Hand-over after the visit to the laboratory group

They run automated sample cells at many sites and repair them with their own technicians. They want a six-axis robot arm with a microplate gripper, on a six-sided table top. It carries plates between instruments, racks and two parking places. They plan 250 a year.

What they need:
- Reach 905 mm to the wrist centre. Payload 7 kg at the flange, for later tools.
- At least 300° of turn about the base, and no axis slower than 220°/s.
- Repeat within ±0.05 mm.
- Today's load is a filled 24-well deep-well block of 0.35 kg, 44 mm high, with an ANSI/SLAS 1 footprint (127.76 × 85.48 mm). Plates park lengthwise or crosswise, and must settle when set down 1.5 mm off.
- A power cut must drop neither arm nor plate.
- Two switched air outlets at the hand, for a later lid lifter.
- Arm, gripper and table top together under 90 kg. The top stays inside a 1,550 mm circle.
- Duty is 20 hours a day, one plate move every 15 s. Cables should last two years.
- Indoor laboratory, wiped with alcohol. No grease may reach the samples.
- Wear parts are changed on site with hand tools. Running into an end stop at teaching speed (250 mm/s) must not damage the main structure.

What it fits:
- Tool flange to ISO 9409-1-31.5-4-M5.
- Their steel pedestal, six M12 on a 340 mm circle, and their stand, six M8 on a 1,290 mm circle.
- Their control cabinet, which holds the amplifiers and the stop circuit. Compressed air is on site.

Price aim: €30,000 for arm, gripper and table top.

We have our own machining, sheet-metal, welding and assembly shops. Outside we can call on moulders, printers, foundries of every kind, extruders, forgers, gear cutters, platers, painters and board assemblers.

The designer's answer:

## What 7 kg at full stretch costs

I take the payload's centre 100 mm ahead of the flange and 50 mm off the last axis. Stretched level, it lies 1,055 mm from the shoulder: 7 × 9.81 × 1.055 = 72 N m. The links add about 92 N m, from estimated masses of 10, 6, 2.5 and 1.5 kg. The shoulder must therefore hold about 165 N m all day. The same sum gives 66 N m at the elbow and 13 N m at J4 and J5.

The reach is split 30 + 445 + 430 mm, with a 20 mm offset at the elbow: 30 + 445 + √(430² + 20²) = 905.5 mm.

## Where motors, cables and bearings can go

| Choice | Alternative | Why it loses |
|---|---|---|
| Shoulder motor beside the axis, driven by belt | In line with the reducer | The reducer ends 70 mm from the middle plane. A 147 mm motor behind it would reach 217 mm; the cover now ends at 114 mm |
| Links held between two cheeks | Reducer on one side only | J1's peak 280 N m would bend the reducer's bearing alone. A second bearing about 100 mm away turns it into a pair of 2.8 kN forces, and its hollow trunnion passes the cables |
| Sand-cast links | Milled from the block | The upper arm alone would start as a block of about 40 kg (603 × 175 × 146 mm) |
| Sand-cast links | Die casting | Eleven sets of dies can't be spread over 250 arms a year at this price |
| Screw-driven gripper | Air cylinder | Loss of air would release the plate unless a spring or lock were added |

J1 and J4 also need belts, because the harness runs through the middle of their reducers. J6 is the last motor, so it sits directly behind its reducer. The hand's cable and hoses run outside as a coil.

## Six drives near 5,000 rpm

| Axis | Motor, W | Belt × reducer | Steady need, N m | Rated / peak, N m | °/s |
|---|---|---|---|---|---|
| J1 | 750 | 2 × 50 | none | 140 / 280 | 285 |
| J2 | 750 | 1.5 × 80 | 165 | 195 / 395 | 252.5 |
| J3 | 400 | 1.25 × 80 | 66 | 82 / 178 | 303 |
| J4 | 100 | 1.6 × 50 | 13 | 17 / 52 | 378.75 |
| J5 | 100 | 1 × 80 | 13 | 17 / 43 | 378.75 |
| J6 | 100 | 50 | 3.4 | 6.9 / 18 | 606 |

J1 has only inertia to move. At an estimated 12.8 kg m², 280 N m gives 22 rad/s², which is full speed in about 0.23 s before the rotors are counted.

All reducers are strain-wave units with crossed-roller output bearings, chosen for repeatability. The J2 belt pulls 395 / (80 × 0.68) / 0.0286 = 253 N at peak, of 268 N allowed. Holding the stretched, loaded arm on its brake takes only 165 / 80 / 0.0286 = 72 N. Eight M10 screws on a 55 mm circle carry the J2 output: 395 / (8 × 0.0275) = 1.8 kN each. At a friction of 0.15 that asks for 12 kN of clamping, which class 12.9 screws give easily. Steel rings under their heads spread the load on the aluminium.

Lip seals and O-rings keep the grease of J2 and J3 away from the belts and the cell.

## Cables through turning joints

Clamps grip the harness on both sides of each joint it crosses, and between them its members lie loose. J1 twists it 170° over 200 mm, or 850° a metre. J4 twists it 270° over 300 mm, or 900° a metre, which is all these cables bear. At J2, J3 and J5 it lies in a flat loop that winds and unwinds.

The harness is two halves, coupled under the left arm cover, so either can be renewed alone.

## End stops that give way first

At J1 a lug on the turret pushes a block against an aluminium tube, 14 mm across with a 1 mm wall. The tube should fold at about 7.5 kN over 24 mm, taking 180 J. The loaded arm brings about 158 J at full speed, before its rotors and any push from the drive are counted. The drive alone gives 280 / 0.122 = 2.3 kN and can't fold it. But if it keeps pushing over those 24 mm it adds 55 J, and 213 J is more than the tube takes: for a full-speed crash the drive must be cut at once, or the tube made stronger.

J2 and J3 have room only for small steel crush rings. They take an estimated 2.3 J or more, against 0.4 J at teaching speed. J5 has a stop screw in a groove. J4 and J6 have no hard stop; only the controller keeps them from winding up the cables.

## Holding and parking a plate

One double-shaft stepper turns a right-hand and a left-hand screw of 1 mm lead, so both fingers close together. Its 12 N mm at 31% efficiency gives 12 / 2 × 2π × 0.31 = 11.7 N a finger; I rate it at 11 N. At a pad friction of 0.3, two fingers carry 6.6 N, or 0.67 kg. Below 50% efficiency a screw can't be driven backwards, so the grip holds without power.

The pads rock on pivots beside the plate's middle and bear evenly when a finger springs. The bracket sets the hand at 45° to the flange.

A finger's root alone would leave 2 mm of its jaw slot open behind it, and grease from the screws and rail could drip through. So a strip, 26 × 42 mm and 0.5 mm thick, is clamped between each jaw and its finger. It overlaps the slot by at least 2 mm all round wherever the jaw stands, and runs 0.5 mm below the case.

Each nest has four corner guides with 0.4 mm of play and a lead-in 3 mm deep at 30°. They catch a plate 0.4 + 1.7 = 2.1 mm off.

## Making 250 a year

| Pieces | Material | Process, and what it asks |
|---|---|---|
| Base, turret, upper arm, elbow housing, forearm tube, wrist fork and head; four large covers | Aluminium A356 | Sand cast, machined, painted; 2 mm stock on machined faces, large bores cored |
| Fork covers, slot lid | PA12 | Powder printed, painted; no tooling for small curved shapes |
| Motor plates | Aluminium 6061 | Laser cut, tapped; left bare to carry heat |
| Pulleys | Aluminium 6061 | Turned, teeth milled; open at one end for the cutter |
| Input and drive shafts, input housings, larger trunnions, stop pins | Steel C45 | Turned |
| Tool flange, seal ring, couplings | Stainless 303 | Turned |
| Clamp rings and segments; stop block | Steel C45 | Laser cut; milled |
| Crush tubes; crush rings | Aluminium 6063; steel S355 | Parted from tube |
| Cable guide tubes; nest guides | Acetal | Turned; laser cut, lead-in milled |
| Gripper plates; blocks, jaws, fingers | Aluminium 6061, carrier plate 7075 | Laser cut; milled |
| Strips under the jaw slots | Aluminium 5052 | 0.5 mm, laser cut, left bare |
| Table frame; panels | Aluminium 6061; 5052 | 15 mm and 2 mm, laser cut, coated |

Motors, reducers, belts, bearings, valves, sockets, the linear guide and the lead screws are bought.

## Building and repairing it

Assembly runs from the base outwards. At J2 and J3 the reducer goes into its link first, then the link goes between its cheeks, then motor and belt from the side. The harness is laid after the last drive, the encoders are zeroed with a 4 mm gauge pin, and the covers close.

The J2, J3 and J5 belts lie under side covers. The brakes sit in the motors, so taking off one of these belts lets the arm or wrist fall. So the 4 mm gauge pin must first go from cheek to link, under the opposite cover, with the upper arm upright, the forearm level and the wrist straight. In that pose J2 and J3 bear at most 66 N m, or 66 / 0.066 = 1.0 kN on the pin: 80 MPa of shear in hardened steel, and 31 MPa on 8 mm of casting. J5 bears less. The J1 belt comes out from below, with the arm unbolted and the harness drawn back. The J4 belt encircles its drive shaft, so the fork and forearm tube must come off.

## Check against the brief

- Reach: met, 905.5 mm for 905 mm.
- Payload 7 kg: to be tested. The rated torques cover it with estimated link masses, but those of the made-to-order wrist units are unproved.
- Base turn: met, 340° for 300°.
- Speed: met; the slowest axis makes 252.5°/s, for 220°/s.
- Repeatability: to be tested.
- Filled block: met at rest, 0.67 kg against 0.35 kg, if the pads' friction is the 0.3 assumed. Upward acceleration must stay below about 9 m/s², and level acceleration along the fingers below about 16 m/s². The buyer's controller must keep a held plate below 6 m/s² in any direction, which asks at most 0.35 × (9.81 + 6) = 5.5 N of the 6.6 N.
- Parking both ways, 1.5 mm off: met, 2.1 mm.
- Power cut: the screws hold the plate when the arm is at rest. In mid-move the brakes stop the arm without the controller's limit of 6 m/s², so whether the plate then slips from the pads is to be tested; if it does, the hand needs a stronger stepper. Every axis has a brake, whose holding is to be tested.
- Air outlets: met, two, plugged until used. One valve feeds both, so only one has air at a time. If the lid lifter needs both, one hose must move to the next valve, now plugged.
- Mass: met by estimate, 80.8 of 90 kg.
- Table top: met, 1,370 mm across its corners, for 1,550 mm.
- Daily duty and cable life: to be tested, first at J2 and J4, whose cables have no reserve at the ends of their range. The life of reducers, belts and gripper screws over two years' 3.5 million moves must still be worked out.
- Alcohol and grease: to be tested, first at the gripper, whose screws and rail lie above the jaw slots. The strips catch what drips, but grease might still creep out through the 0.5 mm between strip and case. That gap needs a wiping seal, which isn't in the model yet.
- Site repair: met with hand tools for the J4 belt, the forearm's cables and the finger pads, and for the J2, J3 and J5 belts with the gauge pin in the joint. Missed for the J1 belt and the harness half that starts in the base, which also need a hoist for the arm; can the technicians bring one? The J1 and J4 belts are slow jobs.
- Teaching-speed stops: to be tested. J2 must first be worked out with the arm folded, when 250 mm/s at the hand turns it faster and may bring more than 0.4 J.
- Flange, pedestal and stand: met, with four M5 on 31.5 mm, six M12 on 340 mm and six M8 on 1,290 mm. Control cabinet: its lines arrive at sockets on the base; running with it is to be tested.
- Price: not costed; the €30,000 aim needs quotes at 250 a year. Sand patterns, laser-cut plates, and stock-length reducers at J1 to J4 and motors at J2 and J3 serve it.

Still open:
- A fast crash at J2 or J3 ends casting on casting, so the buyer's controller must brake before the limits. Can it? If not, these joints need stronger stops.
- The J1 and wrist motors and the J5 and J6 reducers are shorter than stock. They are built to order, their ratings are unproved, and spares depend on that supplier. He must prove the ratings before release, and the buyer must be asked about single-source spares.
- The J2 belt has only 6% in hand at peak. Its motor could pull 7.17 / 0.0191 = 375 N, so its amplifier must be set to cap it at 4.8 N m. To spare their reducers, the motors of J1, J3, J5 and J6 must be capped too, at peak / (ratio × 0.68) = 4.1, 2.6, 0.79 and 0.53 N m. Whether J2 then still gives 395 N m, at the 68% efficiency assumed, is to be tested; if not, it needs a wider belt.

design.py (build123d, millimetres) builds the pieces and their assembly, and ends with product, the parts list, where each made piece names the folder of its shop programs. Its other words: bodies: what moves as one, the first standing still; joins: how the copies of a body hold; joints: a tree, each at 0 in the pose drawn; stops: copies that meet at the end of a range; couples: gears, screws, belts and cables; order: each copy with the way it comes from, and how far; show: about six seconds of the product at work; stands: false if it is held, hung or bolted down; mounted: what a wall, door or bench holds; yearly: how many are made in a year; spec: the ratings, loads, sizes and flows of such a product; drives: what moves each axis; tools: tool points with their payload; harnesses: wires and cables with their ends, holds and runs, cut to length. Part 1 of 5:

FILE: design.py
"""Six-axis laboratory arm of 905 mm reach and 7 kg payload, with a microplate gripper, on a six-sided cell table.

Each link is drawn in its own frame: x forward, y to the robot's left, z up, with the upper arm upright and the forearm level.
"""
import math
from bisect import bisect
from collections import namedtuple
from functools import cache
from itertools import accumulate, count

from build123d import *


# ---------------------------------------------------------------- axes
SHOULDER_X, SHOULDER_Z = 30, 395
SHOULDER = (SHOULDER_X, SHOULDER_Z)
UPPER_ARM = 445
ELBOW = (0, UPPER_ARM)
ELBOW_OFFSET = 20
ROLL_AXIS = (0, ELBOW_OFFSET)
FOREARM = 430
FLANGE_X = 80
POSE = {"J1": -30, "J2": -48, "J3": 122, "J4": 0, "J5": 61, "J6": 0}
LIMITS = {"J1": (-170, 170), "J2": (-100, 135), "J3": (-136, 153), "J4": (-270, 270), "J5": (-120, 120), "J6": (-360, 360)}
GRIPPER_TILT = 45

# ---------------------------------------------------------------- fits and stock
STOCK = 2  # machining stock on castings
DRAFT = 1
CAST_PLAY = 1  # more room where two raw cast faces pass each other
LEAD_IN = 0.5
EDGE_BREAK = 0.3  # milled off the open cut edges of the castings and the table, which are drawn square
SLIP = 0.04  # off a pilot or shaft that slides in
PRESS = 0.02  # on a shaft that is pressed in
DIAMOND_PLAY, DIAMOND_LAND = 0.02, 0.2  # off a diamond pin's head, and its lands as a share of its diameter
BEARING_FIT = 0.01  # tight at the ring of a bearing that turns under its load; the other ring slides
PITCH = {2: 0.4, 2.5: 0.45, 3: 0.5, 4: 0.7, 5: 0.8, 6: 1, 8: 1.25, 10: 1.5, 12: 1.75}  # ISO 261
CLEAR = {2: 2.4, 2.5: 2.9, 3: 3.4, 4: 4.5, 5: 5.5, 6: 6.6, 8: 9, 10: 11}  # ISO 273
CAP_HEAD = {2: (3.8, 1.5), 2.5: (4.5, 2), 3: (5.5, 2.5), 4: (7, 3), 5: (8.5, 4), 6: (10, 5), 8: (13, 6), 10: (16, 8)}  # ISO 4762: head, key
SINK = {3: 6.8}  # ISO 10642
BUTTON_HEAD = {2.5: (4.7, 1.3, 1.5), 3: (5.7, 1.65, 2), 4: (7.6, 2.2, 2.5), 5: (9.5, 2.75, 3)}  # ISO 7380: head, height, key
KEY_PROUD, KEYWAY_DEPTH = {3: 1.2, 5: 2}, {3: 1.4, 5: 2.3}  # DIN 6885, by the key's width: over the shaft, and into the hub
O_RING_GAP = 0.8  # to which a cord of 1 is squeezed

# ---------------------------------------------------------------- table
FRAME_T, PANEL_T = 15, 2
TABLE_TOP = FRAME_T + PANEL_T
TABLE_TIP, TABLE_CLIP = 685, 33
MIDDLE_PANEL_R, BORDER, PANEL_OUTER = 250, 38, 569
PANEL_LEDGE = 10
PEDESTAL_PCD, RIM_PCD = 340, 1290  # a steel pedestal under the hub takes the arm's moments; the rim carries only the top
NEST_R, NEST_ANGLES = 405, (-30, 30)
NEST_W, NEST_CORNER, NEST_T, GUIDE_T = 154, 26, 4, 5
NEST_SCREWS = [(-40, -22), (-40, 22), (40, -22), (40, 22)]
NEST_PLAY, GUIDE_LEAD, GUIDE_SLOPE = 0.4, 3, 30  # the guides catch a plate that comes 2 aside
GUIDE_SCREWS = [(51, 66), (66, 51)]
PLATE_L, PLATE_W = 127.76, 85.48  # ANSI/SLAS 1
BLOCK_H, BLOCK_L, BLOCK_W, WELL_PITCH, WELL_W = 44, 125, 83, 18, 17

# ---------------------------------------------------------------- base
FOOT_W, FOOT_T, FOOT_CORNER, FOOT_SEAT = 200, 17, 20, 14
FOOT_BOLTS = [(x, y) for x in (-80, 80) for y in (-80, 80)]
FOOT_DOWELS = [(58, -92), (58, 92)]
BASE_H, DRUM_LOW, DRUM_HIGH = 197.5, 98, 106
BOX_X, BOX_W, BOX_H = -155, 124, 195
BASE_ROOM, BASE_CUP, BOX_ROOM, BOX_CEILING, DECK = 86, 90, 55, 167, (139, 150)
BOTTOM_T, BOTTOM_RECESS = 2, 5
BOTTOM_SCREWS = [(x, y) for x in (-67, 67) for y in (-67, 67)]
REAR_PANEL_T = 4
REAR_SCREWS = [(y, z) for y in (-54, 54) for z in (18, 96, 174)]
MAIN_SOCKET, USER_SOCKET, AIR_INLET, EARTH_STUD = (-22, 66), (-24, 130), (-24, 154), (26, 98)
BOX_WALL_X, BASE_EARTH = -102, (-4, 158)
BATTERY, BUS_BOARD = (28, 54), (25, 138)
BUS_BOARD_SIZE, BUS_BOARD_HOLES = (40, 50), [(-15, -20), (15, -20), (-15, 20), (15, 20)]
BOARD_T, STANDOFF = 1.6, 8
STOP_SEAT, STOP_H, STOP_HALF, STOP_X = 189, 19, 10.5, (-140, -118)
# The stop block slides in a channel between two crush tubes. A tube stands the drive's 2.3 kN, and folds at about 7.5 kN over 24 mm:
# 180 J, for the 158 J of the stretched and loaded arm at full speed. It is renewed after a crash.
CHANNEL_X, CHANNEL_HALF, CHANNEL_FLOOR = (-143, -115), 55, 172
STOP_FOOT, STOP_PLAY, CRUSH_TUBE, TUBE_SOCKET = 21, 0.2, (14, 12), 2
STOP_GUIDE_T, STOP_SCREWS = 6, [(x, y) for x in (-148.5, -110) for y in (-23, 23)]

# ---------------------------------------------------------------- turret
TURRET_Z, TURRET_GAP, TURRET_SEAM, TURRET_FLAT = 198.5, 70, 78, 114
TURRET_ROOF, TURRET_SILL = 278, 205
TURRET_BOSS, TURRET_FLOOR, TURRET_ROOM = 183, 195, 64
# z, half width, rear, front, fullness in front, fullness behind, widest line
TURRET_ROWS = [(194, 104, -107, 106, 2, 2.4, 0), (218, 106, -107, 106, 2, 3, 0), (236, 105, -107, 104, 2.2, 3.6, 0), (256, 104, -107, 94, 2.9, 3.6, 0),
               (274, 104, -101, 86, 3.4, 3.6, 0), (296, 104, -88, 85, 3.5, 3.5, 0), (322, 106, -83, 91, 3.5, 3.5, 4), (356, 119, -73, 107, 3.5, 3.5, 17),
               (395, 123, -55, 114, 3.5, 3.5, 30)]
TURRET_CROWN = 84
LUG_HALF, LUG_TIP, LUG_FLARE = 8, 127, (113, 22)
LID_D, LID_T, LID_HOLE = 104, 2, 88
COVER_WALL = 4
SEAM = 0.5
SHOULDER_COVER_SCREWS = [(55, 454), (62, 238), (62, 222), (-76, 220)]
SHOULDER_COVER_SEATS = [96, 83, 83, 83]
PULLEY_ROOM = (44, 98.5)  # skimmed in the right cover
SCOOP_D, SCOOP_AT, SCOOP_EDGE = 120, (112.5, 303.5), 25
TURRET_RIBS = [(52, 262, 322), (-50, 298, 345)]  # x, from z, to z
RIB_W, RIB_H = 8, 10

# ---------------------------------------------------------------- upper arm
BARREL_D, BARREL_Y = 164, (-65, 69)
ARM_GAP, ARM_SEAM, ARM_FLAT, ARM_COVER_Z = 55, 63, 101, 127
ARM_ROOM = 52
ARM_ROWS = [(-8, 62, -79, 78, 6, 6, 0), (30, 63, -84, 74, 5.5, 6, -5), (80, 64, -88, 66, 5, 5.5, -11), (127, 69, -91, 58, 5, 5, -17),
            (185, 84, -92, 53, 5, 4.2, -21), (240, 97, -93, 52, 4.6, 4.2, -21), (300, 105, -90, 54, 4.2, 4.2, -18), (370, 107, -83, 65, 4.2, 4.2, -9),
            (445, 107, -76, 76, 4.2, 4.2, 0)]
ARM_CROWN = 76
CROTCH, CROTCH_BLEND = [(-125, 192), (-20, 312, 25), (14, 312, 25), (66, 196)], 14
ARM_COVER_SCREWS = [(61, 447), (-61, 447), (33, 243), (-72, 243)]
ARM_COVER_SEATS = [81, 81, 76, 76]
ARM_RIBS = [(32, 290, 385), (-56, 285, 395)]
RING_D = 162
# A pin in the cheek runs in a groove of the link. At J2 and J3 it meets a steel ring, which stands the drive's 6.4 and 3.2 kN and flattens from about 8 and 5 kN on,
# until the links themselves meet, about a degree later. It takes a run-in at teaching speed; a faster crash ends on the castings, and the ring is then renewed.
Stop = namedtuple("Stop", "radius angle pin groove depth ring")
STOPS = {"J2": Stop(62, 270, 14, 15, 10, 25), "J3": Stop(55, 270, 14, 15, 10, 18), "J5": Stop(44.5, 215, 4, 5, 3.5, 0)}
CRUSH_RINGS = {"J2": (17, 13, (44, 77.5)), "J3": (12, 10, (43, 67))}  # bore, length, and the radii between which it spreads
STOP_OVERRUN = 1
STOP_FLANGE, STOP_PCD = (34, 4), 25

# ---------------------------------------------------------------- forearm and wrist
FOREARM_HALF, FOREARM_EDGE, ELBOW_R = 54, 14, 75
ELBOW_FACE, TUBE_FACE = 107, 287
BELLY_Z, TUBE_Z = -50, (-34, 74)
FOREARM_WALL, ELBOW_WALL_X, BULKHEAD_X = 5, 97, 258
ELBOW_BELLY, TUBE_KNEE = (ELBOW_FACE + 4, BELLY_Z + 1), (200, TUBE_Z[0] - 3)
HATCH_X, HATCH_LID, HATCH_HOLE, HATCH_RIM = (58, 156), 72, 60, 8  # under the elbow for plugs and ties, under the tube for the J4 belt
RECESS_X, RECESS_SIZE, RECESS_FLOOR = (50, 212), (14, 68), 72
TIE_BOLTS = [(y, ELBOW_OFFSET + z) for y in (-40, 40) for z in (-40, 40)]
TIE_BOLT_SEAT = 277.5
LIFT_EYE, LIFT_SEAT, LIFT_DEPTH = 10, 2.5 - ELBOW_R, 17  # thread for a DIN 580 eyebolt, on top when the forearm is folded down; plugged in use
TUBE_DOWELS = [(-46, ELBOW_OFFSET), (46, ELBOW_OFFSET)]
FORK_ROOT, FORK_R, FORK_HALF = TUBE_FACE + SEAM - FOREARM, 51.5, 54
FORK_LEFT, FORK_RIGHT = 55, -45
FORK_SLOPE = (FORK_HALF + FORK_RIGHT) / -FORK_ROOT
FORK_SEAMS, FORK_GAP, FORK_SLOT = (-38, 46), (-31, 26), -68
FORK_ROOM, FORK_ROOM_Z, FORK_MOTOR_WALL, FORK_TRUNNION_SEAT = (-134, -73), 46.5, (30, 36), -35
FORK_COVER_WALL = 2
LEFT_FORK_SCREWS = [(32, 32), (32, -32), (-55, 45.5), (-55, -45.5), (-138, 43), (-138, -43)]
RIGHT_FORK_SCREWS = [(30, 31), (30, -31), (-138, 43), (-138, -43)]
FORK_COVER_SEATS = {1: 3, -1: 2}  # under the screw heads, left and right
ANCHOR_AT, ANCHOR_CLOCK = (-106, 30), 280
TUBE_COLLAR = {"J1": (38, 2), "J4": (23, 1.5)}  # shut in between the reducer and the link
SLOT_LID_SCREWS = [(-16, -39), (12, -39)]
FORK_TOP = 51.5
VALVE_AT, SIGNAL_AT = (-108, -6), (-124, 29)
VALVE_PLATE, VALVE_BODY = 42, 29
SIGNAL_TAIL, SIGNAL_DEPTH, VALVE_SOCKET_Z = 15, 7, -17
HEAD_D, HEAD_Y = 100, (-30, 25)
NOSE_D, NOSE_LIP, NOSE_X, NOSE_BLEND = 64, 68, (56, 61), 5
HEAD_ROOM, HEAD_ROOM_Y = 88, (-20, 20)
TOOL_PCD, TOOL_SPIGOT, TOOL_RECESS, TOOL_PIN = 31.5, 40, 20, 5  # ISO 9409-1-31.5-4-M5

# ---------------------------------------------------------------- drives, all
# Motors and reducers have the usual frames, pilots and ratings of their sizes. The reducers of J1 to J4 and the motors of J2 and J3 have stock lengths;
# the others are as short as the skin demands, and are built to the robot maker's order
Motor = namedtuple("Motor", "watts frame length flange pilot pcd screw shaft reach grams")
MOTORS = {"Base": Motor(750, 80, 104, 8, 70, 90, 5, 14, 25, 2900),
          "Shoulder": Motor(750, 60, 147, 6, 50, 70, 4, 14, 25, 2500),
          "Elbow": Motor(400, 60, 120, 6, 50, 70, 4, 14, 30, 1700),
          "Wrist": Motor(100, 38, 78, 5, 30, 45, 3, 8, 13.5, 560)}
SHAFT_SHOULDER, SMALL_HUB, SMALL_WASHER = (10, 7), 7, (12, 2)  # at the wrist an end screw draws each keyed hub against its shaft's shoulder
# Lengths count from the output face toward the input; ring and output are (pitch circle, thread, angles of the screws).
Reducer = namedtuple("Reducer", "size ratio od flange body cap length ring face depth output hollow seal grams")
TWELVE, EIGHT = range(15, 360, 30), [22.5 + 45 * k for k in range(8)]
REDUCERS = {"J1": Reducer(32, 50, 142, (26, 36), (116, 4), 110, 48, (130, 5, TWELVE), 92, 14, (70, 8, EIGHT), 36, 82, (1900, 600, 600)),
            "J2": Reducer(32, 80, 138, (50, 62), (113, 4), 0, 62, (125, 6, TWELVE), 80, 14, (55, 10, EIGHT), 0, 70, (2250, 550, 400)),
            "J3": Reducer(25, 80, 107, (27, 37), (86, 3), 0, 37, (96, 4, TWELVE), 62, 10, (42, 8, EIGHT), 0, 56, (930, 220, 160)),
            "J4": Reducer(20, 50, 90, (13.5, 21.5), (75, 3), 70, 35, (82, 3, TWELVE), 68, 8, (56, 4, [a + b for a in (90, 270) for b in (-36, -12, 12, 36)]), 21, 42, (430, 200, 220)),
            "J5": Reducer(17, 80, 80, (7, 14), (66, 2), 64, 17, (73, 3, EIGHT), 61, 6, (54, 3, [a + b for a in (90, 270) for b in (-30, -10, 10, 30)]), 0, 42, (190, 120, 110)),
            "J6": Reducer(14, 50, 66, (2, 7), (51, -3), 52, 13, (58, 2.5, [a + b for a in (90, 270) for b in (-50, -25, 0, 25, 50)]), 38, 5, (13, 3, range(0, 360, 60)), 0, 19, (165, 45, 45))}
OUTPUT_FACE = {"J1": 186, "J2": -8, "J3": -18, "J4": 289.5, "J5": 24, "J6": 68}  # along each axis
# Each link is centred on its reducer, and clocked by two diamond pins: diameter, length, pitch circle and angle.
OUTPUT_DOWELS = {"J1": (6, 16, 70, 0), "J2": (6, 16, 55, 0), "J3": (4, 12, 46, 0), "J4": (4, 12, 56, 0), "J5": (3, 8, 52, 0), "J6": (3, 8, 28, 90)}
# Each encoder is zeroed where the arm stands: with a cover off, a gauge pin goes through a reamed hole of one link into one of the next,
# with the upper arm upright and the forearm level. At J6 the pin sits in a gauge on the tool flange, and enters the reducer's housing.
ZERO_PIN, ZERO_DEPTH = 4, 6
ZERO_AT = {"J1": (0, 97), "J2": polar(66, 107.5), "J3": polar(67, -30), "J4": (-29, 41), "J5": polar(44, 75), "J6": (29, 0)}
CLAMP_RING_T, CLAMP_SEGMENT_T = 3, 2  # steel, between the output screws' heads and a machined seat of the casting
Pulley = namedtuple("Pulley", "pitch teeth bore hub flange width key screw")
PULLEYS = {"Motor pulley": Pulley(5, 24, 14, 0, 1.5, 18, 5, 4), "J1 pulley": Pulley(5, 48, 45, 0, 1.5, 18, 5, 4),
           "J2 pulley": Pulley(5, 36, 14, 6, 1.5, 18, 5, 0), "J3 pulley": Pulley(5, 30, 14, 2, 1.5, 18, 5, 0),
           "Wrist pulley": Pulley(3, 25, 8, 0, 1, 7, 3, 0), "J4 pulley": Pulley(3, 40, 27, 7, 1, 7, 3, 3)}
# By pitch: the pitch line over the tips; the groove's depth, root and tip radius; the belt's width, its play to each flange, and its back; how far its motor slides to slacken and to take up.
# At peak torque J2 pulls 253 N of the 268 that its belt may work at, and J4 80 N of 120.
Profile = namedtuple("Profile", "name line depth root tip width play back slack take_up")
PROFILES = {5: Profile("HTD 5M", 0.57, 2.16, 1.56, 0.48, 15, 1, 1.7, 2.5, 1.5), 3: Profile("3GT", 0.38, 1.2, 0.85, 0.25, 6, 0.5, 1.2, 1.5, 1)}
FLANK = 7
Belt = namedtuple("Belt", "driver driven length angle")
BELTS = {"J1": Belt("Motor pulley", "J1 pulley", 330, 180), "J2": Belt("Motor pulley", "J2 pulley", 490, 247), "J3": Belt("Motor pulley", "J3 pulley", 550, 267),
         "J4": Belt("Wrist pulley", "J4 pulley", 189, 288), "J5": Belt("Wrist pulley", "Wrist pulley", 276, 195)}
J2_CLOCK = BELTS["J2"].angle - 270  # the belt runs between the reducer's screws
# The aluminium plates lie broadly on the castings, with thermal paste, and lead the motors' heat into them.
Plate = namedtuple("Plate", "motor thickness screw slots corners")
J1_WING = [(-41, 41), (0, 41), (7, 51), (25, 69), (41, 69)]
PLATES = {"J1": Plate("Base", 6, 5, [(31, 61), (31, -61), (15, 47), (15, -47)], J1_WING + [(u, -v) for u, v in J1_WING[::-1]]),
          "J2": Plate("Shoulder", 6, 4, [(46, 20), (46, -20), (-37.5, 14)], [(-30, -30), (62, -30), (62, 31), (-46, 31), (-46, -1), (-30, -1)]),
          "J3": Plate("Elbow", 6, 4, [(20, -39), (-20, -39), (0, 40)], [(-34, -48), (34, -48), (34, 48), (-34, 48)]),
          "J4": Plate("Wrist", 5, 3, [(-36, -10), (-38, 30), (12, 31)], [(-46, -19), (19, -19), (19, 65), (-46, 65)]),
          "J5": Plate("Wrist", 5, 3, [(-26, -4), (0, 26), (31, 8)], [(-34, -19), (20, -19), (40, -13), (40, 33), (-34, 33)])}
J1_PLATE_Z, PLATE_SINK = 110, {"J2": 8, "J3": 4}
BEARINGS = {"6812": (60, 78, 10), "6810": (50, 65, 7), "6805": (25, 37, 7), "6903": (17, 30, 7), "6800": (10, 19, 5), "686": (6, 13, 5), "684": (4, 9, 4)}  # ISO 15
Trunnion = namedtuple("Trunnion", "bearing pilot reach od flange bore pcd screw count")
END_FLOAT = 0.5  # of a link's bearing on its trunnion
TRUNNIONS = {"J2": Trunnion("6812", 66, 9, 88, 5, 50, 76, 5, 6), "J3": Trunnion("6810", 56, 9, 74, 4, 42, 64, 4, 6), "J5": Trunnion("6810", 66, 5, 80, 2, 44, 73, 2.5, 5)}
INPUT_PILOT, INPUT_DEPTH, INPUT_FLANGE, INPUT_FLANGE_T, INPUT_PCD = 40, 6, 84, 5, 50  # the pilot sits in the reducer, the flange in the cheek
INPUT_END, INPUT_HUB, INPUT_SEAT, INPUT_COLLAR, INPUT_NOSE = 25, 12, 10, 10, 35  # the pulley reaches over the outer bearing
LIP_SEAL, INPUT_SEAL, J5_SEAL = (138, 152, 6), (20, 30, 7), (12, 19, 3)  # shaft, bore and width
LIP_GRIP = 0.35  # a free lip lies this far inside its shaft
BACK_SEALS = {"J2": 44, "J3": 44, "J6": 38}  # O-rings in the reducers' backs
J5_BEARINGS, J5_BOSS, J5_SHOULDER = {"6800": 12.5, "686": 1.5}, 24, 19  # either side of the cam; 100 N of belt pull puts 168 and 68 N on them
FLAT = 0.5  # depth of a set screw's flat
WASHER_T, EARTH_WASHER_T = {3: 0.5, 4: 0.8, 5: 1}, 0.8  # ISO 7089, DIN 6798

# ---------------------------------------------------------------- clamps of the harness, on both sides of each joint
Clip = namedtuple("Clip", "bore wall width foot screw offset")
CLIPS = {"J1": Clip(11, 1.5, 12, 2, 5, 12.5), "J2": Clip(10, 1.5, 12, 2, 5, 12), "J3": Clip(9, 1.5, 12, 2, 5, 11.5), "J4": Clip(8, 1.5, 12, 2, 5, 11), "J5": Clip(4, 1, 6, 1.5, 3, 6.5)}
SPACERS = {5: (8, 7), 3: (5.5, 4)}  # hex spacers, by thread: across flats, and the stud's length
CLIP_AT = {"base": (12.5, -75), "turret": (19, 246), "shoulder": (-4, 352), "arm": (-9.5, 1.5), "cheek": (21, 355), "elbow": (9, 0), "roll": (-3, 8.5), "fork": (-124, -11), "wrist": (-69, 22)}
TURRET_CLIP_SEAT = -60

# ---------------------------------------------------------------- gripper, level, from the flange's centre
ADAPTER_T, BRACKET_T, BRACKET_W = 12, 8, 30
BRACKET_SCREWS, BRACKET_DOWELS = [(-5.5, -2), (5.5, -2), (0, -11)], [(-10.5, 3), (10.5, 3)]
HAND_SCREWS, HAND_DOWELS, CARRIER_DOWELS = [(23.5, -4.5), (23.5, 4.5)], [(24, -11.5), (24, 11.5)], [(75, -28), (75, 28)]
SMALL_DOWEL = 3
CARRIER_Z, BACK_Z, CASE_Z = -3, -7, -33
CASE_X, CASE_HALF, BAY_X, BAY_HALF, CASE_WALL = (60, 111), 64, 36, 41, 1.5
BAR_X, BAR_Y, BAR_H = (24, 36), (-74, 30), 10
BAR_MID = sum(BAR_X) / 2
BAR_SCREWS = [(BAR_MID, -9), (BAR_MID, 5)]
AIR_PORTS, SPARE_PORT = [(BAR_MID, -56), (BAR_MID, 18)], (BAR_MID, -20)
SCREW_AXIS, RAIL_X, RAIL_L, CARRIAGE_Z = (75, -19), 98, 122, -15
STEPPER_W, STEPPER_HALF, MOUNT_T = 20, 14, 5  # NEMA 8
CARRIER_SCREWS = [(SCREW_AXIS[0] + x, STEPPER_HALF + MOUNT_T / 2) for x in (-13.5, 13.5)]
JAW_Y, JAW_W, NUT_L, STROKE, LEAD = 39, 20, 10, (-3, 6), 1  # a lead of 4 degrees locks itself, so the plate stays held without power
END_BLOCK_Y = (56, 62.4)
END_SCREWS = [(SCREW_AXIS[0] + x, sum(END_BLOCK_Y) / 2) for x in (-7, 7)]
CASE_SCREWS = [(65, -53), (65, 53), (106, 0)]
HAND_ANCHOR_AT, HAND_ANCHOR_CLOCK = (68.5, -23.5), 55
SENSOR_AT, MAGNET = (RAIL_X, -21), (5, 3)
SPARE_HOLES, NOTCH_Y, CASE_GROOVE, CASE_CAP_AT = [(86, -41), (86, 41)], 51, (-54, -6, -18.5, -15.5), (99, -14.5)
GRIP_BOARD, GRIP_BOARD_SIZE, GRIP_BOARD_HOLES = (47.8, 0), (19, 76), [(0, -34), (0, 34)]
GRIP_SOCKET = (48, -22)
FINGER_Z, FINGER_T, FINGER_CRANK, FINGER_DROP, FINGER_TIP = -34, 9, (168, 192), 21, 248
FINGER_Y, FINGER_ROOT = (49, 57), (110, 8)
# A strip between each jaw and its finger keeps the jaw's slot closed over the whole stroke, so that no grease drips through.
STRIP_T, STRIP_LAP = 0.5, 2
JAW_FOOT = FINGER_Z + STRIP_T
BLOCK_AT = (227, 0, -84)
# Each pad rocks on a pivot abreast of the plate's middle, so it bears evenly however far the finger springs.
PIVOT, ROCKER_Z, ROCKER_L, ROCKER_T, ROCKER_LIP, ROCKER_GAP, ROCK = (BLOCK_AT[0], 51), FINGER_Z - FINGER_DROP, 48, 3, 2.5, 1, 2
PIVOT_D, PAD_T, TIP_T = 3, 2, FINGER_T - 2


# ================================================================ sketches
def polar(radius, angle, centre=(0, 0)):
    return (centre[0] + radius * math.cos(math.radians(angle)), centre[1] + radius * math.sin(math.radians(angle)))


def ring(pcd, angles, centre=(0, 0), clock=0):
    return [polar(pcd / 2, a + clock, centre) for a in angles]


def square(across, centre=(0, 0), along=None):
    return [(centre[0] + u * across / 2, centre[1] + v * (along or across) / 2) for u in (-1, 1) for v in (-1, 1)]


def shifted(spots, by):
    return [(u + by[0], v + by[1]) for u, v in spots]


def both_sides(spots):
    return [(u, v * side) for side in (1, -1) for u, v in spots]


def disc(d, *spots):
    with BuildSketch() as sketch:
        with Locations(*(spots or [(0, 0)])):
            Circle(d / 2)
    return sketch.sketch


def oblong(u0, u1, v0, v1, r=0):
    with BuildSketch() as sketch:
        with Locations(((u0 + u1) / 2, (v0 + v1) / 2)):
            RectangleRounded(abs(u1 - u0), abs(v1 - v0), r) if r else Rectangle(abs(u1 - u0), abs(v1 - v0))
    return sketch.sketch


def tile(w, h, r=0, at=(0, 0)):
    return oblong(at[0] - w / 2, at[0] + w / 2, at[1] - h / 2, at[1] + h / 2, r)


def hexagon(across_flats):
    with BuildSketch() as sketch:
        RegularPolygon(across_flats / 2, 6, major_radius=False)
    return sketch.sketch


def outline(corners):
    """A polygon of corners (u, v) or (u, v, radius)."""
    if sum(a[0] * b[1] - a[1] * b[0] for a, b in zip(corners, [*corners[1:], corners[0]])) < 0:
        corners = corners[::-1]
    with BuildSketch() as sketch:
        Polygon(*[c[:2] for c in corners], align=None)
        for u, v, *radius in corners:
            if radius and radius[0]:
                fillet(sketch.vertices().sort_by_distance((u, v, 0))[0], radius[0])
    return sketch.sketch


def mirrored(half):
    """The outline of which half gives the side of positive v."""
    return outline([*half, *[(u, -v, *r) for u, v, *r in half[::-1]]])


def touching(radius, spot, way):
    """Where a tangent from the spot meets a circle about the origin."""
    return polar(radius, math.degrees(math.atan2(spot[1], spot[0]) + way * math.acos(radius / math.hypot(*spot))))


def nosed(radius, first, last):
    """An arc about the origin, with tangents to two points; it runs anticlockwise from the first's side."""
    touch = [touching(radius, first, 1), touching(radius, last, -1)]
    with BuildSketch() as sketch:
        with BuildLine():
            ThreePointArc(touch[0], (-math.copysign(radius, first[0]), 0), touch[1])
            Polyline(touch[1], last, first, touch[0])
        make_face()
    return sketch.sketch


def less(whole, *islands):
    with BuildSketch() as sketch:
        add(whole)
        for island in islands:
            add(island, mode=Mode.SUBTRACT)
    return sketch.sketch


def flatted(d, depth=FLAT):
    """A shaft's section, with a flat toward +v."""
    return less(disc(d), oblong(-d, d, d / 2 - depth, d))


def keyway(bore, key):
    """In a hub, toward +v."""
    return oblong(-key / 2, key / 2, 0, bore / 2 + KEYWAY_DEPTH[key])


# ================================================================ features
# A sketch across x has the coordinates (y, z), one across y (x, z), one across z (x, y).
ACROSS = {"x": Plane.YZ, "y": Plane.XZ, "z": Plane.XY}
ALONG = {"x": Vector(1, 0, 0), "y": Vector(0, 1, 0), "z": Vector(0, 0, 1)}


def pad(sketch, axis, start, end, mode=Mode.ADD):
    return extrude(Pos(ALONG[axis] * min(start, end)) * (ACROSS[axis] * sketch), abs(end - start), dir=ALONG[axis], mode=mode)


def cut(sketch, axis, start, end):
    pad(sketch, axis, start, end, Mode.SUBTRACT)


def keep(sketch, axis, start, end):
    pad(sketch, axis, start, end, Mode.INTERSECT)


def stepped(steps, way):
    """The (radius, z) line of steps (diameter, length), with a lead-in at each edge that stands out; way is 1 outside and -1 in a bore."""
    line, z = [], 0
    for k, (d, length) in enumerate(steps):
        r, edge = d / 2, 0.3 if d < 30 or length <= 2 * LEAD_IN else LEAD_IN
        low, high = (d and (not 0 <= n < len(steps) or (d - steps[n][0]) * way > 2 * edge) for n in (k - 1, k + 1))
        line += [(r - way * edge, z), (r, z + edge)] if low else [(r, z)]
        z += length
        line += [(r, z - edge), (r - way * edge, z)] if high else [(r, z)]
    return line


def spin(line, mode=Mode.ADD):
    return revolve(Plane.XZ * outline(line), Axis.Z, mode=mode)


def turn(outside, inside=None):
    spin(stepped(outside, 1) + stepped(inside or [(0, sum(length for _, length in outside))], -1)[::-1])


# What is machined: the tool enters at start and goes along the axis to end.
Cut = namedtuple("Cut", "kind name axis start end size spots cored")


def faced(name, axis, start, end):
    return Cut("face", name, axis, start, end, None, None, 0)


def pocket(name, axis, start, end, sketch, cored=0):
    return Cut("pocket", name, axis, start, end, sketch, None, cored)


def recess(name, axis, start, end, d, at=(0, 0), cored=0):
    return Cut("recess", name, axis, start, end, d, [at], cored)


def seat(name, axis, start, end, d, at=(0, 0), cored=0):
    return Cut("seat", name, axis, start, end, d, [at], cored)


def backfaced(name, axis, start, end, d, at):
    """The far side of a wall, cut through its bore."""
    return Cut("back", name, axis, start, end, d, [at], 0)


def drilled(name, axis, start, end, d, spots):
    return Cut("drill", name, axis, start, end, d, spots, 0)


def counterbored(name, axis, start, end, d, spots):
    return Cut("counterbore", name, axis, start, end, d, spots, 0)


def countersunk(name, axis, start, end, m, spots):
    return Cut("sink", name, axis, start, end, m, spots, 0)


def reamed(name, axis, start, end, d, spots):
    return Cut("ream", name, axis, start, end, d, spots, 0)


def tapped(name, axis, start, end, m, spots):
    return Cut("tap", name, axis, start, end, m, spots, 0)


def pilot_hole(c):
    """Diameter of the drill before a tap or reamer, and how much deeper it goes."""
    return (round(c.size - PITCH[c.size] + 0.01, 1), 2 * PITCH[c.size]) if c.kind == "tap" else (round(c.size - 0.2, 1), 1)


def machine(cuts, frame=Plane.XY):
    waste = []
    for c in cuts:
        inward = math.copysign(1, c.end - c.start)
        if c.kind == "face":
            waste.append(pad(tile(1500, 1500), c.axis, c.start - inward, c.end, Mode.PRIVATE))
        elif c.kind == "pocket":
            waste.append(pad(c.size, c.axis, c.start, c.end, Mode.PRIVATE))
        else:
            r, depth = c.size / 2, abs(c.end - c.start)
            line = [(0, 0), (r + LEAD_IN, 0), (r, LEAD_IN), (r, depth)] if c.kind == "seat" else [(0, 0), (r, 0), (r, depth)]
            if c.kind == "sink":
                r, mouth = CLEAR[c.size] / 2, SINK[c.size] / 2
                line = [(0, 0), (mouth, 0), (r, mouth - r), (r, depth)]
            if c.kind in ("tap", "ream"):
                d, deeper = pilot_hole(c)
                line += [(d / 2, depth), (d / 2, depth + deeper)]
            hole = spin([*line, (0, line[-1][1])], Mode.PRIVATE)
            mouths = [ACROSS[c.axis].from_local_coords(spot) + ALONG[c.axis] * c.start for spot in c.spots]
            waste += [Plane(mouth, z_dir=ALONG[c.axis] * inward) * hole for mouth in mouths]
    add([frame.location * solid for solid in waste], mode=Mode.SUBTRACT)


def core_out(cuts):
    """The holes that the casting has before they are machined."""
    for c in cuts:
        if c.cored and c.spots:
            cut(disc(c.cored, *c.spots), c.axis, c.start - math.copysign(STOCK, c.end - c.start), c.end)


# ================================================================ flowing bodies
def section(z, half, rear, front, full_front, full_rear, mid):
    """Two halves of a superellipse at height z; a fullness of 2 is an ellipse, 6 nearly square."""
    edges, count = [], 14
    for reach, power in ((front - mid, full_front), (rear - mid, full_rear)):
        turns = [k * math.pi / 400 for k in range(401)]
        fine = [Vector(mid + reach * (abs(math.sin(t)) ** (2 / power) if 0 < k < 400 else 0), half * math.copysign(abs(math.cos(t)) ** (2 / power), math.cos(t)), z) for k, t in enumerate(turns)]
        run = [0, *accumulate((b - a).length for a, b in zip(fine, fine[1:]))]
        spots = [(bisect(run, s := run[-1] * k / count) - 1, s) for k in range(1, count)]
        points = [fine[0], *(fine[i] + (fine[i + 1] - fine[i]) * ((s - run[i]) / (run[i + 1] - run[i])) for i, s in spots), fine[-1]]
        ways = [Vector(math.copysign(run[-1] / count, way * reach), 0, 0) for way in (1, -1)]
        edges.append(Edge.make_spline(points, ways, parameters=list(range(count + 1)), scale=False))
    return Wire(edges)


def even(rows, count=30):
    """Rows at even steps, on curves that pass through the given ones and never overshoot them."""
    steps = [math.hypot(b[0] - a[0], max(abs(v - u) for u, v in zip(a[1:4], b[1:4]))) for a, b in zip(rows, rows[1:])]
    rates = [[(v - u) / h for u, v in zip(a, b)] for a, b, h in zip(rows, rows[1:], steps)]
    slopes = [rates[0], *([2 * p * q / (p + q) if p * q > 0 else 0 for p, q in zip(a, b)] for a, b in zip(rates, rates[1:])), rates[-1]]
    for i in range(count):
        s, k = i * sum(steps) / (count - 1), 0
        while k < len(steps) - 1 and s > steps[k]:
            s, k = s - steps[k], k + 1
        t, h = s / steps[k], steps[k]
        yield [(1 + 2 * t) * (1 - t) ** 2 * a + t * (1 - t) ** 2 * h * p + t * t * (3 - 2 * t) * b + t * t * (t - 1) * h * q for a, b, p, q in zip(rows[k], rows[k + 1], slopes[k], slopes[k + 1])]


def flowing(rows, crown, wall):
    """A loft through the rows, closed over the last one by a round crown; with wall, the room inside it."""
    rows = [(z, half - wall, rear + wall, front - wall, *rest) for z, half, rear, front, *rest in rows]
    z, half, rear, front, full, _, mid = rows[-1]
    for angle in (15, 30, 45, 58, 68, 76, 82):
        across, up = polar(1, angle)
        rows.append((z + (crown - wall) * up, half * (1 - up ** full) ** (1 / full), mid + (rear - mid) * across, mid + (front - mid) * across, *[full - (full - 2.6) * up] * 2, mid))
    return Solid.make_loft([section(*row) for row in even(rows)])


@cache
def turret_skin(wall=0):
    with BuildPart() as skin:
        add(flowing(TURRET_ROWS, TURRET_CROWN, wall))
        keep(tile(400, 2 * (TURRET_FLAT - wall)), "z", 0, 600)
    return skin.part


@cache
def arm_skin(wall=0):
    with BuildPart() as skin:
        add(flowing(ARM_ROWS, ARM_CROWN, wall))
        keep(tile(400, 2 * (ARM_FLAT - wall)), "z", -100, 600)
    return skin.part


def crowned(side_view, half):
    """The side view drawn out to both sides, with draft from the middle."""
    with BuildPart() as body:
        pad(side_view, "y", 0, half)
        draft(body.faces().filter_by(lambda face: abs(face.normal_at().Y) < 0.5), Plane.ZX, DRAFT)
        mirror(about=Plane.XZ)
    return body.part


def rounded(side_view, half, radius):
    """The side view drawn out to both sides, and rounded all round both."""
    with BuildPart() as body:
        pad(side_view, "y", -half, half)
        fillet(body.edges().filter_by(Axis.Y, reverse=True), radius)
    return body.part


def side_edges(body, end_x):
    """The edges round both side faces, but for those of the square end near end_x."""
    faces = body.faces().filter_by(lambda face: abs(face.normal_at().Y) > 0.9)
    return [edge for face in faces for edge in face.edges() if abs(edge.center().X - end_x) > 12]


@cache
def elbow_skin(wall=0):
    with BuildPart() as skin:
        add(crowned(nosed(ELBOW_R - wall, (ELBOW_FACE + 4, ELBOW_R - wall), (ELBOW_BELLY[0], ELBOW_BELLY[1] + wall)), FOREARM_HALF - wall))
        fillet(side_edges(skin, ELBOW_FACE), FOREARM_EDGE - wall)
    return skin.part


@cache
def tube_skin(wall=0):
    rear, front = ELBOW_FACE - 4, TUBE_FACE + 4
    with BuildPart() as skin:
        add(crowned(outline([(rear, BELLY_Z + wall), (TUBE_KNEE[0], TUBE_KNEE[1] + wall, 600), (front, TUBE_Z[0] + wall), (front, TUBE_Z[1] - wall), (rear, ELBOW_R - wall)]), FOREARM_HALF - wall))
        fillet([edge for edge in side_edges(skin, rear) if edge.center().X < TUBE_FACE], FOREARM_EDGE - wall)
    return skin.part


@cache
def fork_skin(wall=0):
    rear = FORK_ROOT - 4
    with BuildPart() as skin:
        add(crowned(nosed(FORK_R - wall, (rear, wall - FORK_HALF), (rear, FORK_HALF - wall)), FORK_LEFT - wall))
        cut(outline([(x, FORK_RIGHT + wall + FORK_SLOPE * x) for x in (-150, 60)] + [(60, -80), (-150, -80)]), "z", -80, 80)
        fillet(side_edges(skin, rear), FOREARM_EDGE - wall)
    return skin.part


# ================================================================ belt drives
def pitch_radius(pulley):
    return pulley.pitch * pulley.teeth / (2 * math.pi)


def tip_radius(pulley):
    return round(pitch_radius(pulley) - PROFILES[pulley.pitch].line, 2)


def centres(joint):
    """The distance between the shafts at which the stock belt is taut."""
    belt = BELTS[joint]
    small, large = pitch_radius(PULLEYS[belt.driver]), pitch_radius(PULLEYS[belt.driven])
    free = belt.length - math.pi * (small + large)
    return round((free + math.sqrt(free ** 2 - 8 * (large - small) ** 2)) / 4, 1)


MOTOR_AT = {joint: polar(centres(joint), BELTS[joint].angle, axis) for joint, axis in zip(BELTS, ((0, 0), SHOULDER, ELBOW, ROLL_AXIS, (0, 0)))}
CORNERS = (45, 135, 225, 315)


def plate_screws(joint):
    return shifted(PLATES[joint].slots, MOTOR_AT[joint])


def belt_profile(joint):
    return PROFILES[PULLEYS[BELTS[joint].driver].pitch]


def belt_level(joint):
    """The belt's middle, from the motor's face. It runs between a flange on one pulley and the opposite flange on the other."""
    return PLATES[joint].thickness + 1 + PULLEYS[BELTS[joint].driver].flange + belt_profile(joint).play + belt_profile(joint).width / 2


def motor_window(joint):
    side, profile, angle = MOTORS[PLATES[joint].motor].frame + 2, belt_profile(joint), BELTS[joint].angle
    wide, high = (side + round(abs(v), 1) for v in polar(profile.slack + profile.take_up, angle))
    return tile(wide, high, 6.5, polar((profile.take_up - profile.slack) / 2, angle, MOTOR_AT[joint]))


def ring_screws(joint, centre=(0, 0), clock=0):
    pcd, _, angles = REDUCERS[joint].ring
    return ring(pcd, angles, centre, clock)


def output_screws(joint):
    pcd, _, angles = REDUCERS[joint].output
    return ring(pcd, angles)


def output_dowels(joint):
    *_, pcd, angle = OUTPUT_DOWELS[joint]
    return ring(pcd, (angle, angle + 180))


def dowel_holes(joint, axis, start, end):
    return reamed("output dowels", axis, start, end, OUTPUT_DOWELS[joint][0] - PRESS, output_dowels(joint))


def zero_hole(joint, axis, start, end, centre=(0, 0)):
    return reamed(f"zeroing hole of {joint}", axis, start, end, ZERO_PIN, shifted([ZERO_AT[joint]], centre))


def clamp_ring_size(joint):
    pcd, m, _ = REDUCERS[joint].output
    return pcd - CAP_HEAD[m][0] - 1, pcd + CAP_HEAD[m][0] + 1


def trunnion_screws(joint, centre=(0, 0)):
    t = TRUNNIONS[joint]
    return ring(t.pcd, range(0, 360, 360 // t.count), centre)


def stop_ends(joint):
    """The angles of the stop groove's ends on the moving link; the pin meets the end, or a ring there, just past the controller's limit."""
    stop = STOPS[joint]
    zero = stop.angle - (90 if joint == "J3" else 0)
    beyond = 2 * math.degrees(math.asin((stop.pin + (stop.ring or -stop.groove)) / 4 / stop.radius)) + STOP_OVERRUN
    return zero + LIMITS[joint][0] - beyond, zero + LIMITS[joint][1] + beyond


def stop_at(joint, axis=(0, 0)):
    return polar(STOPS[joint].radius, STOPS[joint].angle, axis)


def stop_groove(joint):
    first, last = stop_ends(joint)
    inner, outer = (STOPS[joint].radius + side * STOPS[joint].groove / 2 for side in (-1, 1))
    with BuildSketch() as sketch:
        with BuildLine():
            far = CenterArc((0, 0), outer, first, last - first)
            near = CenterArc((0, 0), inner, first, last - first)
            TangentArc(far @ 1, near @ 1, tangent=far % 1)
            TangentArc(near @ 0, far @ 0, tangent=-(near % 0))
        make_face()
    return sketch.sketch


def bottom_outline(play=0):
    half, tail = 88 + play, 59 + play
    return mirrored([(half, half, 55), (-58 - play, half, 30), (-87 - play, tail, 12), (BOX_X + 5 - play, tail, 11)])


J1_SEAT = J1_PLATE_Z + PLATES["J1"].thickness


def stop_guide_outline(rear, half, play, radius):
    """Its front edge follows the drum."""
    return mirrored([(play - DRUM_HIGH - 1, 10, 20), (play - DRUM_HIGH + 5, 38, 20), (play - DRUM_HIGH + 5, half, radius), (rear, half, radius)])


def base_cuts():
    behind = tile(28, BOX_W + 26, 10.5, (BOX_X - 14, 0))
    return [faced("mounting face", "z", -STOCK, 0),
            pocket("recess for the bottom plate", "z", 0, BOTTOM_RECESS, bottom_outline(SEAM)),
            tapped("bottom plate screws", "z", BOTTOM_RECESS, BOTTOM_RECESS + 7.5, 4, BOTTOM_SCREWS),
            drilled("foot bolts", "z", 0, FOOT_T, 12, FOOT_BOLTS),
            reamed("dowels", "z", 0, 9, 6, FOOT_DOWELS),
            recess("seat of the motor plate", "z", J1_SEAT - STOCK, J1_SEAT, 2 * BASE_ROOM - 2, cored=126),
            faced("top rim", "z", BASE_H + STOCK, BASE_H),
            recess("deck", "z", DECK[1] + STOCK, DECK[1], 174),
            seat("reducer pilot", "z", DECK[1], DECK[0] - 1, REDUCERS["J1"].cap, cored=106),
            tapped("reducer screws", "z", DECK[1], DECK[0] - 2, 5, ring_screws("J1")),
            pocket("stop seat", "z", BOX_H + 1, STOP_SEAT, stop_guide_outline(BOX_X - 12, BOX_W / 2 + 12, SEAM, 10.5)),
            pocket("stop channel", "z", STOP_SEAT, CHANNEL_FLOOR, oblong(*CHANNEL_X, -CHANNEL_HALF, CHANNEL_HALF, 6.5)),
            tapped("stop screws", "z", STOP_SEAT, STOP_SEAT - 12, 5, STOP_SCREWS),
            zero_hole("J1", "z", BASE_H, BASE_H - ZERO_DEPTH),
            pocket("rear face, lower half", "z", 0, BOX_H / 2, behind, cored=True),
            pocket("rear face, upper half", "z", BOX_H, BOX_H / 2 - 1, behind, cored=True)]


def base_holes():
    return [tapped("panel screws", "x", BOX_X, BOX_X + 8.5, 4, REAR_SCREWS), tapped("earth screw", "x", BOX_WALL_X, BOX_WALL_X + 7, 4, [BASE_EARTH]),
            tapped("motor plate screws", "z", J1_SEAT, J1_SEAT + 11, PLATES["J1"].screw, plate_screws("J1"))]


def base_room(grow=0):
    with BuildPart() as room:
        pad(disc(2 * (BASE_ROOM + grow)), "z", -STOCK - 1, DECK[0] + grow)
        fillet(room.edges().sort_by(Axis.Z)[-1], 4)
        pad(oblong(BOX_X + 10 - grow, -60, -BOX_ROOM - grow, BOX_ROOM + grow, 5), "z", -STOCK - 1, DECK[0] + grow)
        pad(oblong(BOX_X + 10 - grow, BOX_WALL_X + grow, -BOX_ROOM - grow, BOX_ROOM + grow, 5), "z", DECK[0], BOX_CEILING + grow)
        pad(oblong(-48 - grow, 48 + grow, 16 - grow, BOX_CEILING - 1 + grow, 6), "x", BOX_X - STOCK - 1, BOX_X + 16)
    return room.part


@cache
def base_casting():
    with BuildPart() as foot:
        add(crowned(oblong(-FOOT_W / 2 - 1, FOOT_W / 2 + 1, -STOCK - 2, FOOT_T), FOOT_W / 2))
        fillet([edge for edge in foot.edges() if abs(edge.center().Y) > 99 and abs(edge.center().X) > 95], FOOT_CORNER)
        for x, y in FOOT_BOLTS:
            cut(oblong(x - 13, x + 13, y - math.copysign(13, y), y * 2, 12.9), "z", FOOT_SEAT, FOOT_T + 1)
    with BuildPart() as box:
        add(crowned(outline([(BOX_X - 4, -4), (-60, -4), (-60, BOX_H + 1), (BOX_X - 4, BOX_H - 4)]), BOX_W / 2))
        fillet([edge for edge in side_edges(box, BOX_X) if edge.center().Z > 180], 8)
    with BuildPart() as base:
        spin([(0, 2), (DRUM_LOW, 2), (DRUM_HIGH, BASE_H), (DRUM_HIGH, BASE_H + STOCK), (0, BASE_H + STOCK)])
        add([foot.part, box.part])
        keep(oblong(BOX_X - STOCK, 200, -200, 200), "z", -STOCK, 300)
        add(base_room(), mode=Mode.SUBTRACT)
        spin([(0, DECK[1] + STOCK), (BASE_CUP, DECK[1] + STOCK, 2.5), (BASE_CUP + 2, 210), (0, 210)], Mode.SUBTRACT)
        for side in (1, -1):
            pad(outline([(x, y * side, 4) for x, y in ((-31, 84), (-31, 64), (-54, 40), (-70, 40), (-70, 62))]), "z", J1_SEAT - STOCK, DECK[0] + 1)
        core_out(base_cuts())
    return base.part


def make_base():
    with BuildPart() as base:
        add(base_casting())
        machine(base_cuts() + base_holes())
    return base.part


def rib_feet(ribs, grow=0):
    return [oblong(x - RIB_W / 2 - grow, x + RIB_W / 2 + grow, low - grow, high + grow, RIB_W / 2 + grow - 0.5) for x, low, high in ribs]


def plate_recess(joint):
    """Room for a motor plate to lie in and slide."""
    play = belt_profile(joint).slack + SEAM
    return outline([(*(at + u + math.copysign(play, u) for at, u in zip(MOTOR_AT[joint], corner)), 6.5) for corner in PLATES[joint].corners])

def cheek_cuts(joint, axis, gap, seam, room, face, ribs, cover_screws, clip, clock=0):
    """Both cheeks of a fork: the drive goes on the right one, the trunnion and the harness on the left.
    The reducer's seat is cut in one sweep, in the set-up that bores both cheeks."""
    reducer, trunnion, plate = REDUCERS[joint], TRUNNIONS[joint], PLATES[joint]
    land, sunk, through = less(face, *rib_feet(ribs, 1.5)), seam - PLATE_SINK[joint], gap - 2 * STOCK
    return [pocket("left cover face", "y", seam + STOCK, seam, land),
            seat("trunnion pilot", "y", seam, through, trunnion.pilot, axis, cored=trunnion.pilot - 4),
            tapped("trunnion screws", "y", seam, through, trunnion.screw, trunnion_screws(joint, axis)),
            seat("stop pin", "y", seam, through, STOPS[joint].pin, stop_at(joint, axis)),
            tapped("stop pin screws", "y", seam, through, 4, ring(STOP_PCD, CORNERS, stop_at(joint, axis))),
            tapped("left cover screws", "y", seam, seam - 9.5, 4, cover_screws),
            tapped("harness clamp", "y", seam, through, CLIPS[joint].screw, [clip]),
            zero_hole(joint, "y", seam, through, axis),
            pocket("right cover face", "y", -seam - STOCK, -seam, land),
            pocket("motor plate recess", "y", -seam, -sunk, plate_recess(joint)),
            pocket("motor window", "y", -sunk, 1 - room, motor_window(joint), cored=True),
            tapped("motor plate screws", "y", -sunk, 2 - room, plate.screw, plate_screws(joint)),
            seat("input housing", "y", -seam, STOCK + 1 - gap, INPUT_FLANGE, axis, cored=INPUT_FLANGE - 4),
            backfaced("reducer seat", "y", -gap, STOCK + 1 - gap, reducer.od + 4, axis),
            drilled("reducer screws", "y", -seam, STOCK - gap, CLEAR[reducer.ring[1]], ring_screws(joint, axis, clock)),
            tapped("right cover screws", "y", -seam, 9.5 - seam, 4, cover_screws)]


def cheek_features(joint, axis, gap, seam, room, ribs):
    """Ribs on both cheeks of a fork, and the reducer's stock and the motor's cored hole on the right one."""
    for foot in rib_feet(ribs):
        for side in (1, -1):
            extrude(Pos(0, side * (seam - 1), 0) * (Plane.XZ * foot), RIB_H + 1, dir=(0, side, 0), taper=2 * DRAFT)
    pad(disc(REDUCERS[joint].od, axis), "y", -gap - CAST_PLAY, STOCK - gap)
    frame = MOTORS[PLATES[joint].motor].frame
    cut(tile(frame - 2, frame - 2, 6, MOTOR_AT[joint]), "y", -seam - STOCK, 1 - room)


def turret_cuts():
    collar = OUTPUT_FACE["J1"] + TUBE_COLLAR["J1"][1] + 0.2
    return [faced("pilot rim", "z", TURRET_BOSS - STOCK, TURRET_BOSS),
            pocket("underside of the skirt", "z", TURRET_Z - STOCK, TURRET_Z, less(disc(270), disc(108))),
            seat("reducer pilot", "z", TURRET_BOSS, OUTPUT_FACE["J1"], REDUCERS["J1"].face),
            recess("collar of the guide tube", "z", OUTPUT_FACE["J1"], collar, TUBE_COLLAR["J1"][0] + 1, cored=28),
            seat("guide tube", "z", collar, TURRET_FLOOR + 3, 32, cored=28),
            drilled("output screws", "z", OUTPUT_FACE["J1"], TURRET_FLOOR + STOCK, CLEAR[8], output_screws("J1")),
            zero_hole("J1", "z", TURRET_Z, TURRET_SILL + 1),
            dowel_holes("J1", "z", OUTPUT_FACE["J1"], TURRET_FLOOR + 3),
            recess("seat of the clamp ring", "z", TURRET_FLOOR + STOCK, TURRET_FLOOR, clamp_ring_size("J1")[1] + 1),
            *cheek_cuts("J2", SHOULDER, TURRET_GAP, TURRET_SEAM, TURRET_ROOM, oblong(-115, 135, TURRET_SILL, 490, 10.5), TURRET_RIBS, SHOULDER_COVER_SCREWS, CLIP_AT["shoulder"], J2_CLOCK),
            tapped("harness clamp over J1", "y", PLATE_SINK["J2"] - TURRET_SEAM, TURRET_CLIP_SEAT + 2 * STOCK, CLIPS["J1"].screw, [CLIP_AT["turret"]]),
            counterbored("seat of that clamp", "y", TURRET_CLIP_SEAT + STOCK, TURRET_CLIP_SEAT, 18, [CLIP_AT["turret"]]),
            *[pocket(f"face beside the barrel, {half} half", "x", SHOULDER_X + way * (BARREL_D / 2 + 3), SHOULDER_X - way * SEAM, tile(28, BARREL_D + 26, 10.5, (TURRET_GAP - 14, SHOULDER_Z)), cored=True)
              for half, way in (("front", 1), ("rear", -1))]]


LID_SCREWS = ring(96, CORNERS)


def turret_holes():
    return [tapped("lid screws", "z", TURRET_ROOF, TURRET_ROOF - 7, 3, LID_SCREWS)]


def turret_room(grow=0):
    with BuildPart() as room:
        pad(outline([(-96 - grow, 206 - grow, 4), (96 + grow, 206 - grow, 4), (96 + grow, 228 + grow, 4), (48 + grow, 272 + grow, 6), (-90 - grow, 272 + grow, 8)]), "y", -TURRET_ROOM - grow, TURRET_ROOM + grow)
        keep(mirrored([(94 + grow, 22, 30), (66 + grow, 68, 0), (-78 - grow, 68, 0), (-95 - grow, 28, 30)]), "z", 0, 300)
        pad(disc(LID_HOLE + 2 * grow), "z", TURRET_FLOOR + STOCK - grow, TURRET_ROOF + 1)
    return room.part


def turret_window(grow=0):
    """In the left wall: the way for the harness, and room for the motor's end."""
    with BuildSketch() as window:
        add([oblong(-36, 42 + grow, 212 - grow, 268 + grow, 12), disc(MOTORS["Shoulder"].frame + 5 + 2 * grow, MOTOR_AT["J2"])])
    return window.sketch


@cache
def turret_casting():
    with BuildPart() as lug:
        add(crowned(outline([(95, TURRET_Z - 1.8), (LUG_TIP, TURRET_Z - 1.8), (LUG_TIP - 2, 216, 6), (95, 236)]), LUG_FLARE[1]))
        keep(mirrored([(LUG_TIP + 1, LUG_HALF), (LUG_FLARE[0], LUG_HALF, 8), (100, LUG_FLARE[1] - 1), (90, LUG_FLARE[1] - 1)]), "z", 0, 300)
    with BuildPart() as turret:
        add(turret_skin())
        cut(tile(400, 400), "z", 150, TURRET_Z - STOCK)
        for side in (1, -1):
            cut(outline([(side * y, z) for y, z in ((TURRET_SEAM + STOCK, TURRET_SILL), (200, TURRET_SILL - 2), (200, 600), (TURRET_SEAM + STOCK, 600))]), "x", -200, 200)
        cut(outline([(-140, 252), (-84, TURRET_ROOF, 20), (56, TURRET_ROOF, 8), (140, 206), (140, 600), (-140, 600)]), "y", -TURRET_GAP, TURRET_GAP)
        add(rounded(disc(SCOOP_D, SCOOP_AT), TURRET_GAP - 1, SCOOP_EDGE), mode=Mode.SUBTRACT)
        add(lug.part)
        pad(disc(106), "z", TURRET_BOSS - STOCK, TURRET_Z)
        add(turret_room(), mode=Mode.SUBTRACT)
        cut(turret_window(), "y", TURRET_ROOM - 1, TURRET_SEAM + STOCK)
        pad(disc(14, CLIP_AT["turret"]), "y", -TURRET_ROOM, TURRET_CLIP_SEAT + STOCK)
        cut(disc(BARREL_D + 10, SHOULDER), "y", -TURRET_GAP - CAST_PLAY, 0)
        add(turret_skin() & pad(disc(BARREL_D + 2, SHOULDER), "y", TURRET_GAP + CAST_PLAY, TURRET_GAP - STOCK, Mode.PRIVATE))
        cheek_features("J2", SHOULDER, TURRET_GAP, TURRET_SEAM, TURRET_ROOM, TURRET_RIBS)
        core_out(turret_cuts())
    return turret.part


def make_turret():
    with BuildPart() as turret:
        add(turret_casting())
        machine(turret_cuts() + turret_holes())
    return turret.part


def hub_cuts(joint, right, left, room, wall, clips):
    """The link that turns between two cheeks: the reducer sinks into its right side, the bearing into its left."""
    reducer, face = REDUCERS[joint], OUTPUT_FACE[joint]
    _, outer, width = BEARINGS[TRUNNIONS[joint].bearing]
    shelf, half, (_, deep, spread) = face - reducer.body[1] + 1, (STOPS[joint].ring + STOP_PLAY) / 2, CRUSH_RINGS[joint]
    return [recess("room for the reducer's flange", "y", right, face - reducer.flange[0] + 2, reducer.od + 3, cored=reducer.body[0]),
            recess("room for the reducer's body", "y", face - reducer.flange[0] + 2, shelf - STOCK, reducer.body[0] + 4, cored=reducer.body[0]),
            recess("floor round the pilot", "y", shelf - STOCK, shelf, reducer.body[0] + 4),
            seat("reducer pilot", "y", shelf, face, reducer.face),
            drilled("output screws", "y", face, face + wall + STOCK, CLEAR[reducer.output[1]], output_screws(joint)),
            dowel_holes(joint, "y", face, face + wall + STOCK + 1),
            tapped("harness clamps", "y", face, face + wall + 2 * STOCK, CLIPS[joint].screw, clips),
            seat("bearing", "y", left, left - width, outer - PRESS, cored=outer - 8),
            recess("bearing shoulder", "y", left - width, room - 1, outer - 4, cored=outer - 8),
            recess("seat of the clamp ring", "y", face + wall + STOCK, face + wall, outer - 5),
            zero_hole(joint, "y", left, left - ZERO_DEPTH - STOCK),
            *[pocket("room for a crush ring", "y", left, left - deep, Rot(0, 0, angle) * oblong(*spread, -half, half, 5.5)) for angle in stop_ends(joint)],
            pocket("stop groove", "y", left, left - STOPS[joint].depth, stop_groove(joint))]


HUB_WALL = {"J2": 14, "J3": 8}


def upper_arm_cuts():
    return [recess("left barrel face", "y", BARREL_Y[1] + STOCK, BARREL_Y[1], BARREL_D + 8),
            recess("right barrel face", "y", BARREL_Y[0] - 4, BARREL_Y[0], BARREL_D + 8),
            seat("lip seal", "y", BARREL_Y[0], BARREL_Y[0] + LIP_SEAL[2], LIP_SEAL[1], cored=LIP_SEAL[0] - 2),
            *hub_cuts("J2", *BARREL_Y, ARM_ROOM, HUB_WALL["J2"], [CLIP_AT["arm"]]),
            *cheek_cuts("J3", ELBOW, ARM_GAP, ARM_SEAM, ARM_ROOM, oblong(-110, 95, ARM_COVER_Z, 535, 10.5), ARM_RIBS, ARM_COVER_SCREWS, CLIP_AT["cheek"])]


def upper_arm_room(grow=0):
    with BuildPart() as room:
        pad(outline([(-70 - grow, 10), (64 + grow, 10), (46 + grow, 130, 300), (42 + grow, 232, 20), (10, 305 + grow, 18), (-17, 305 + grow, 18), (-84 - grow, 229, 20), (-80 - grow, 100, 300)]),
            "y", -ARM_ROOM - grow, ARM_ROOM + grow)
        fillet([edge for edge in side_edges(room, 999) if edge.center().Z > 11], 8)
        pad(disc(BARREL_D - 16 + 2 * grow), "y", -ARM_ROOM - grow, ARM_ROOM + grow)
    return room.part
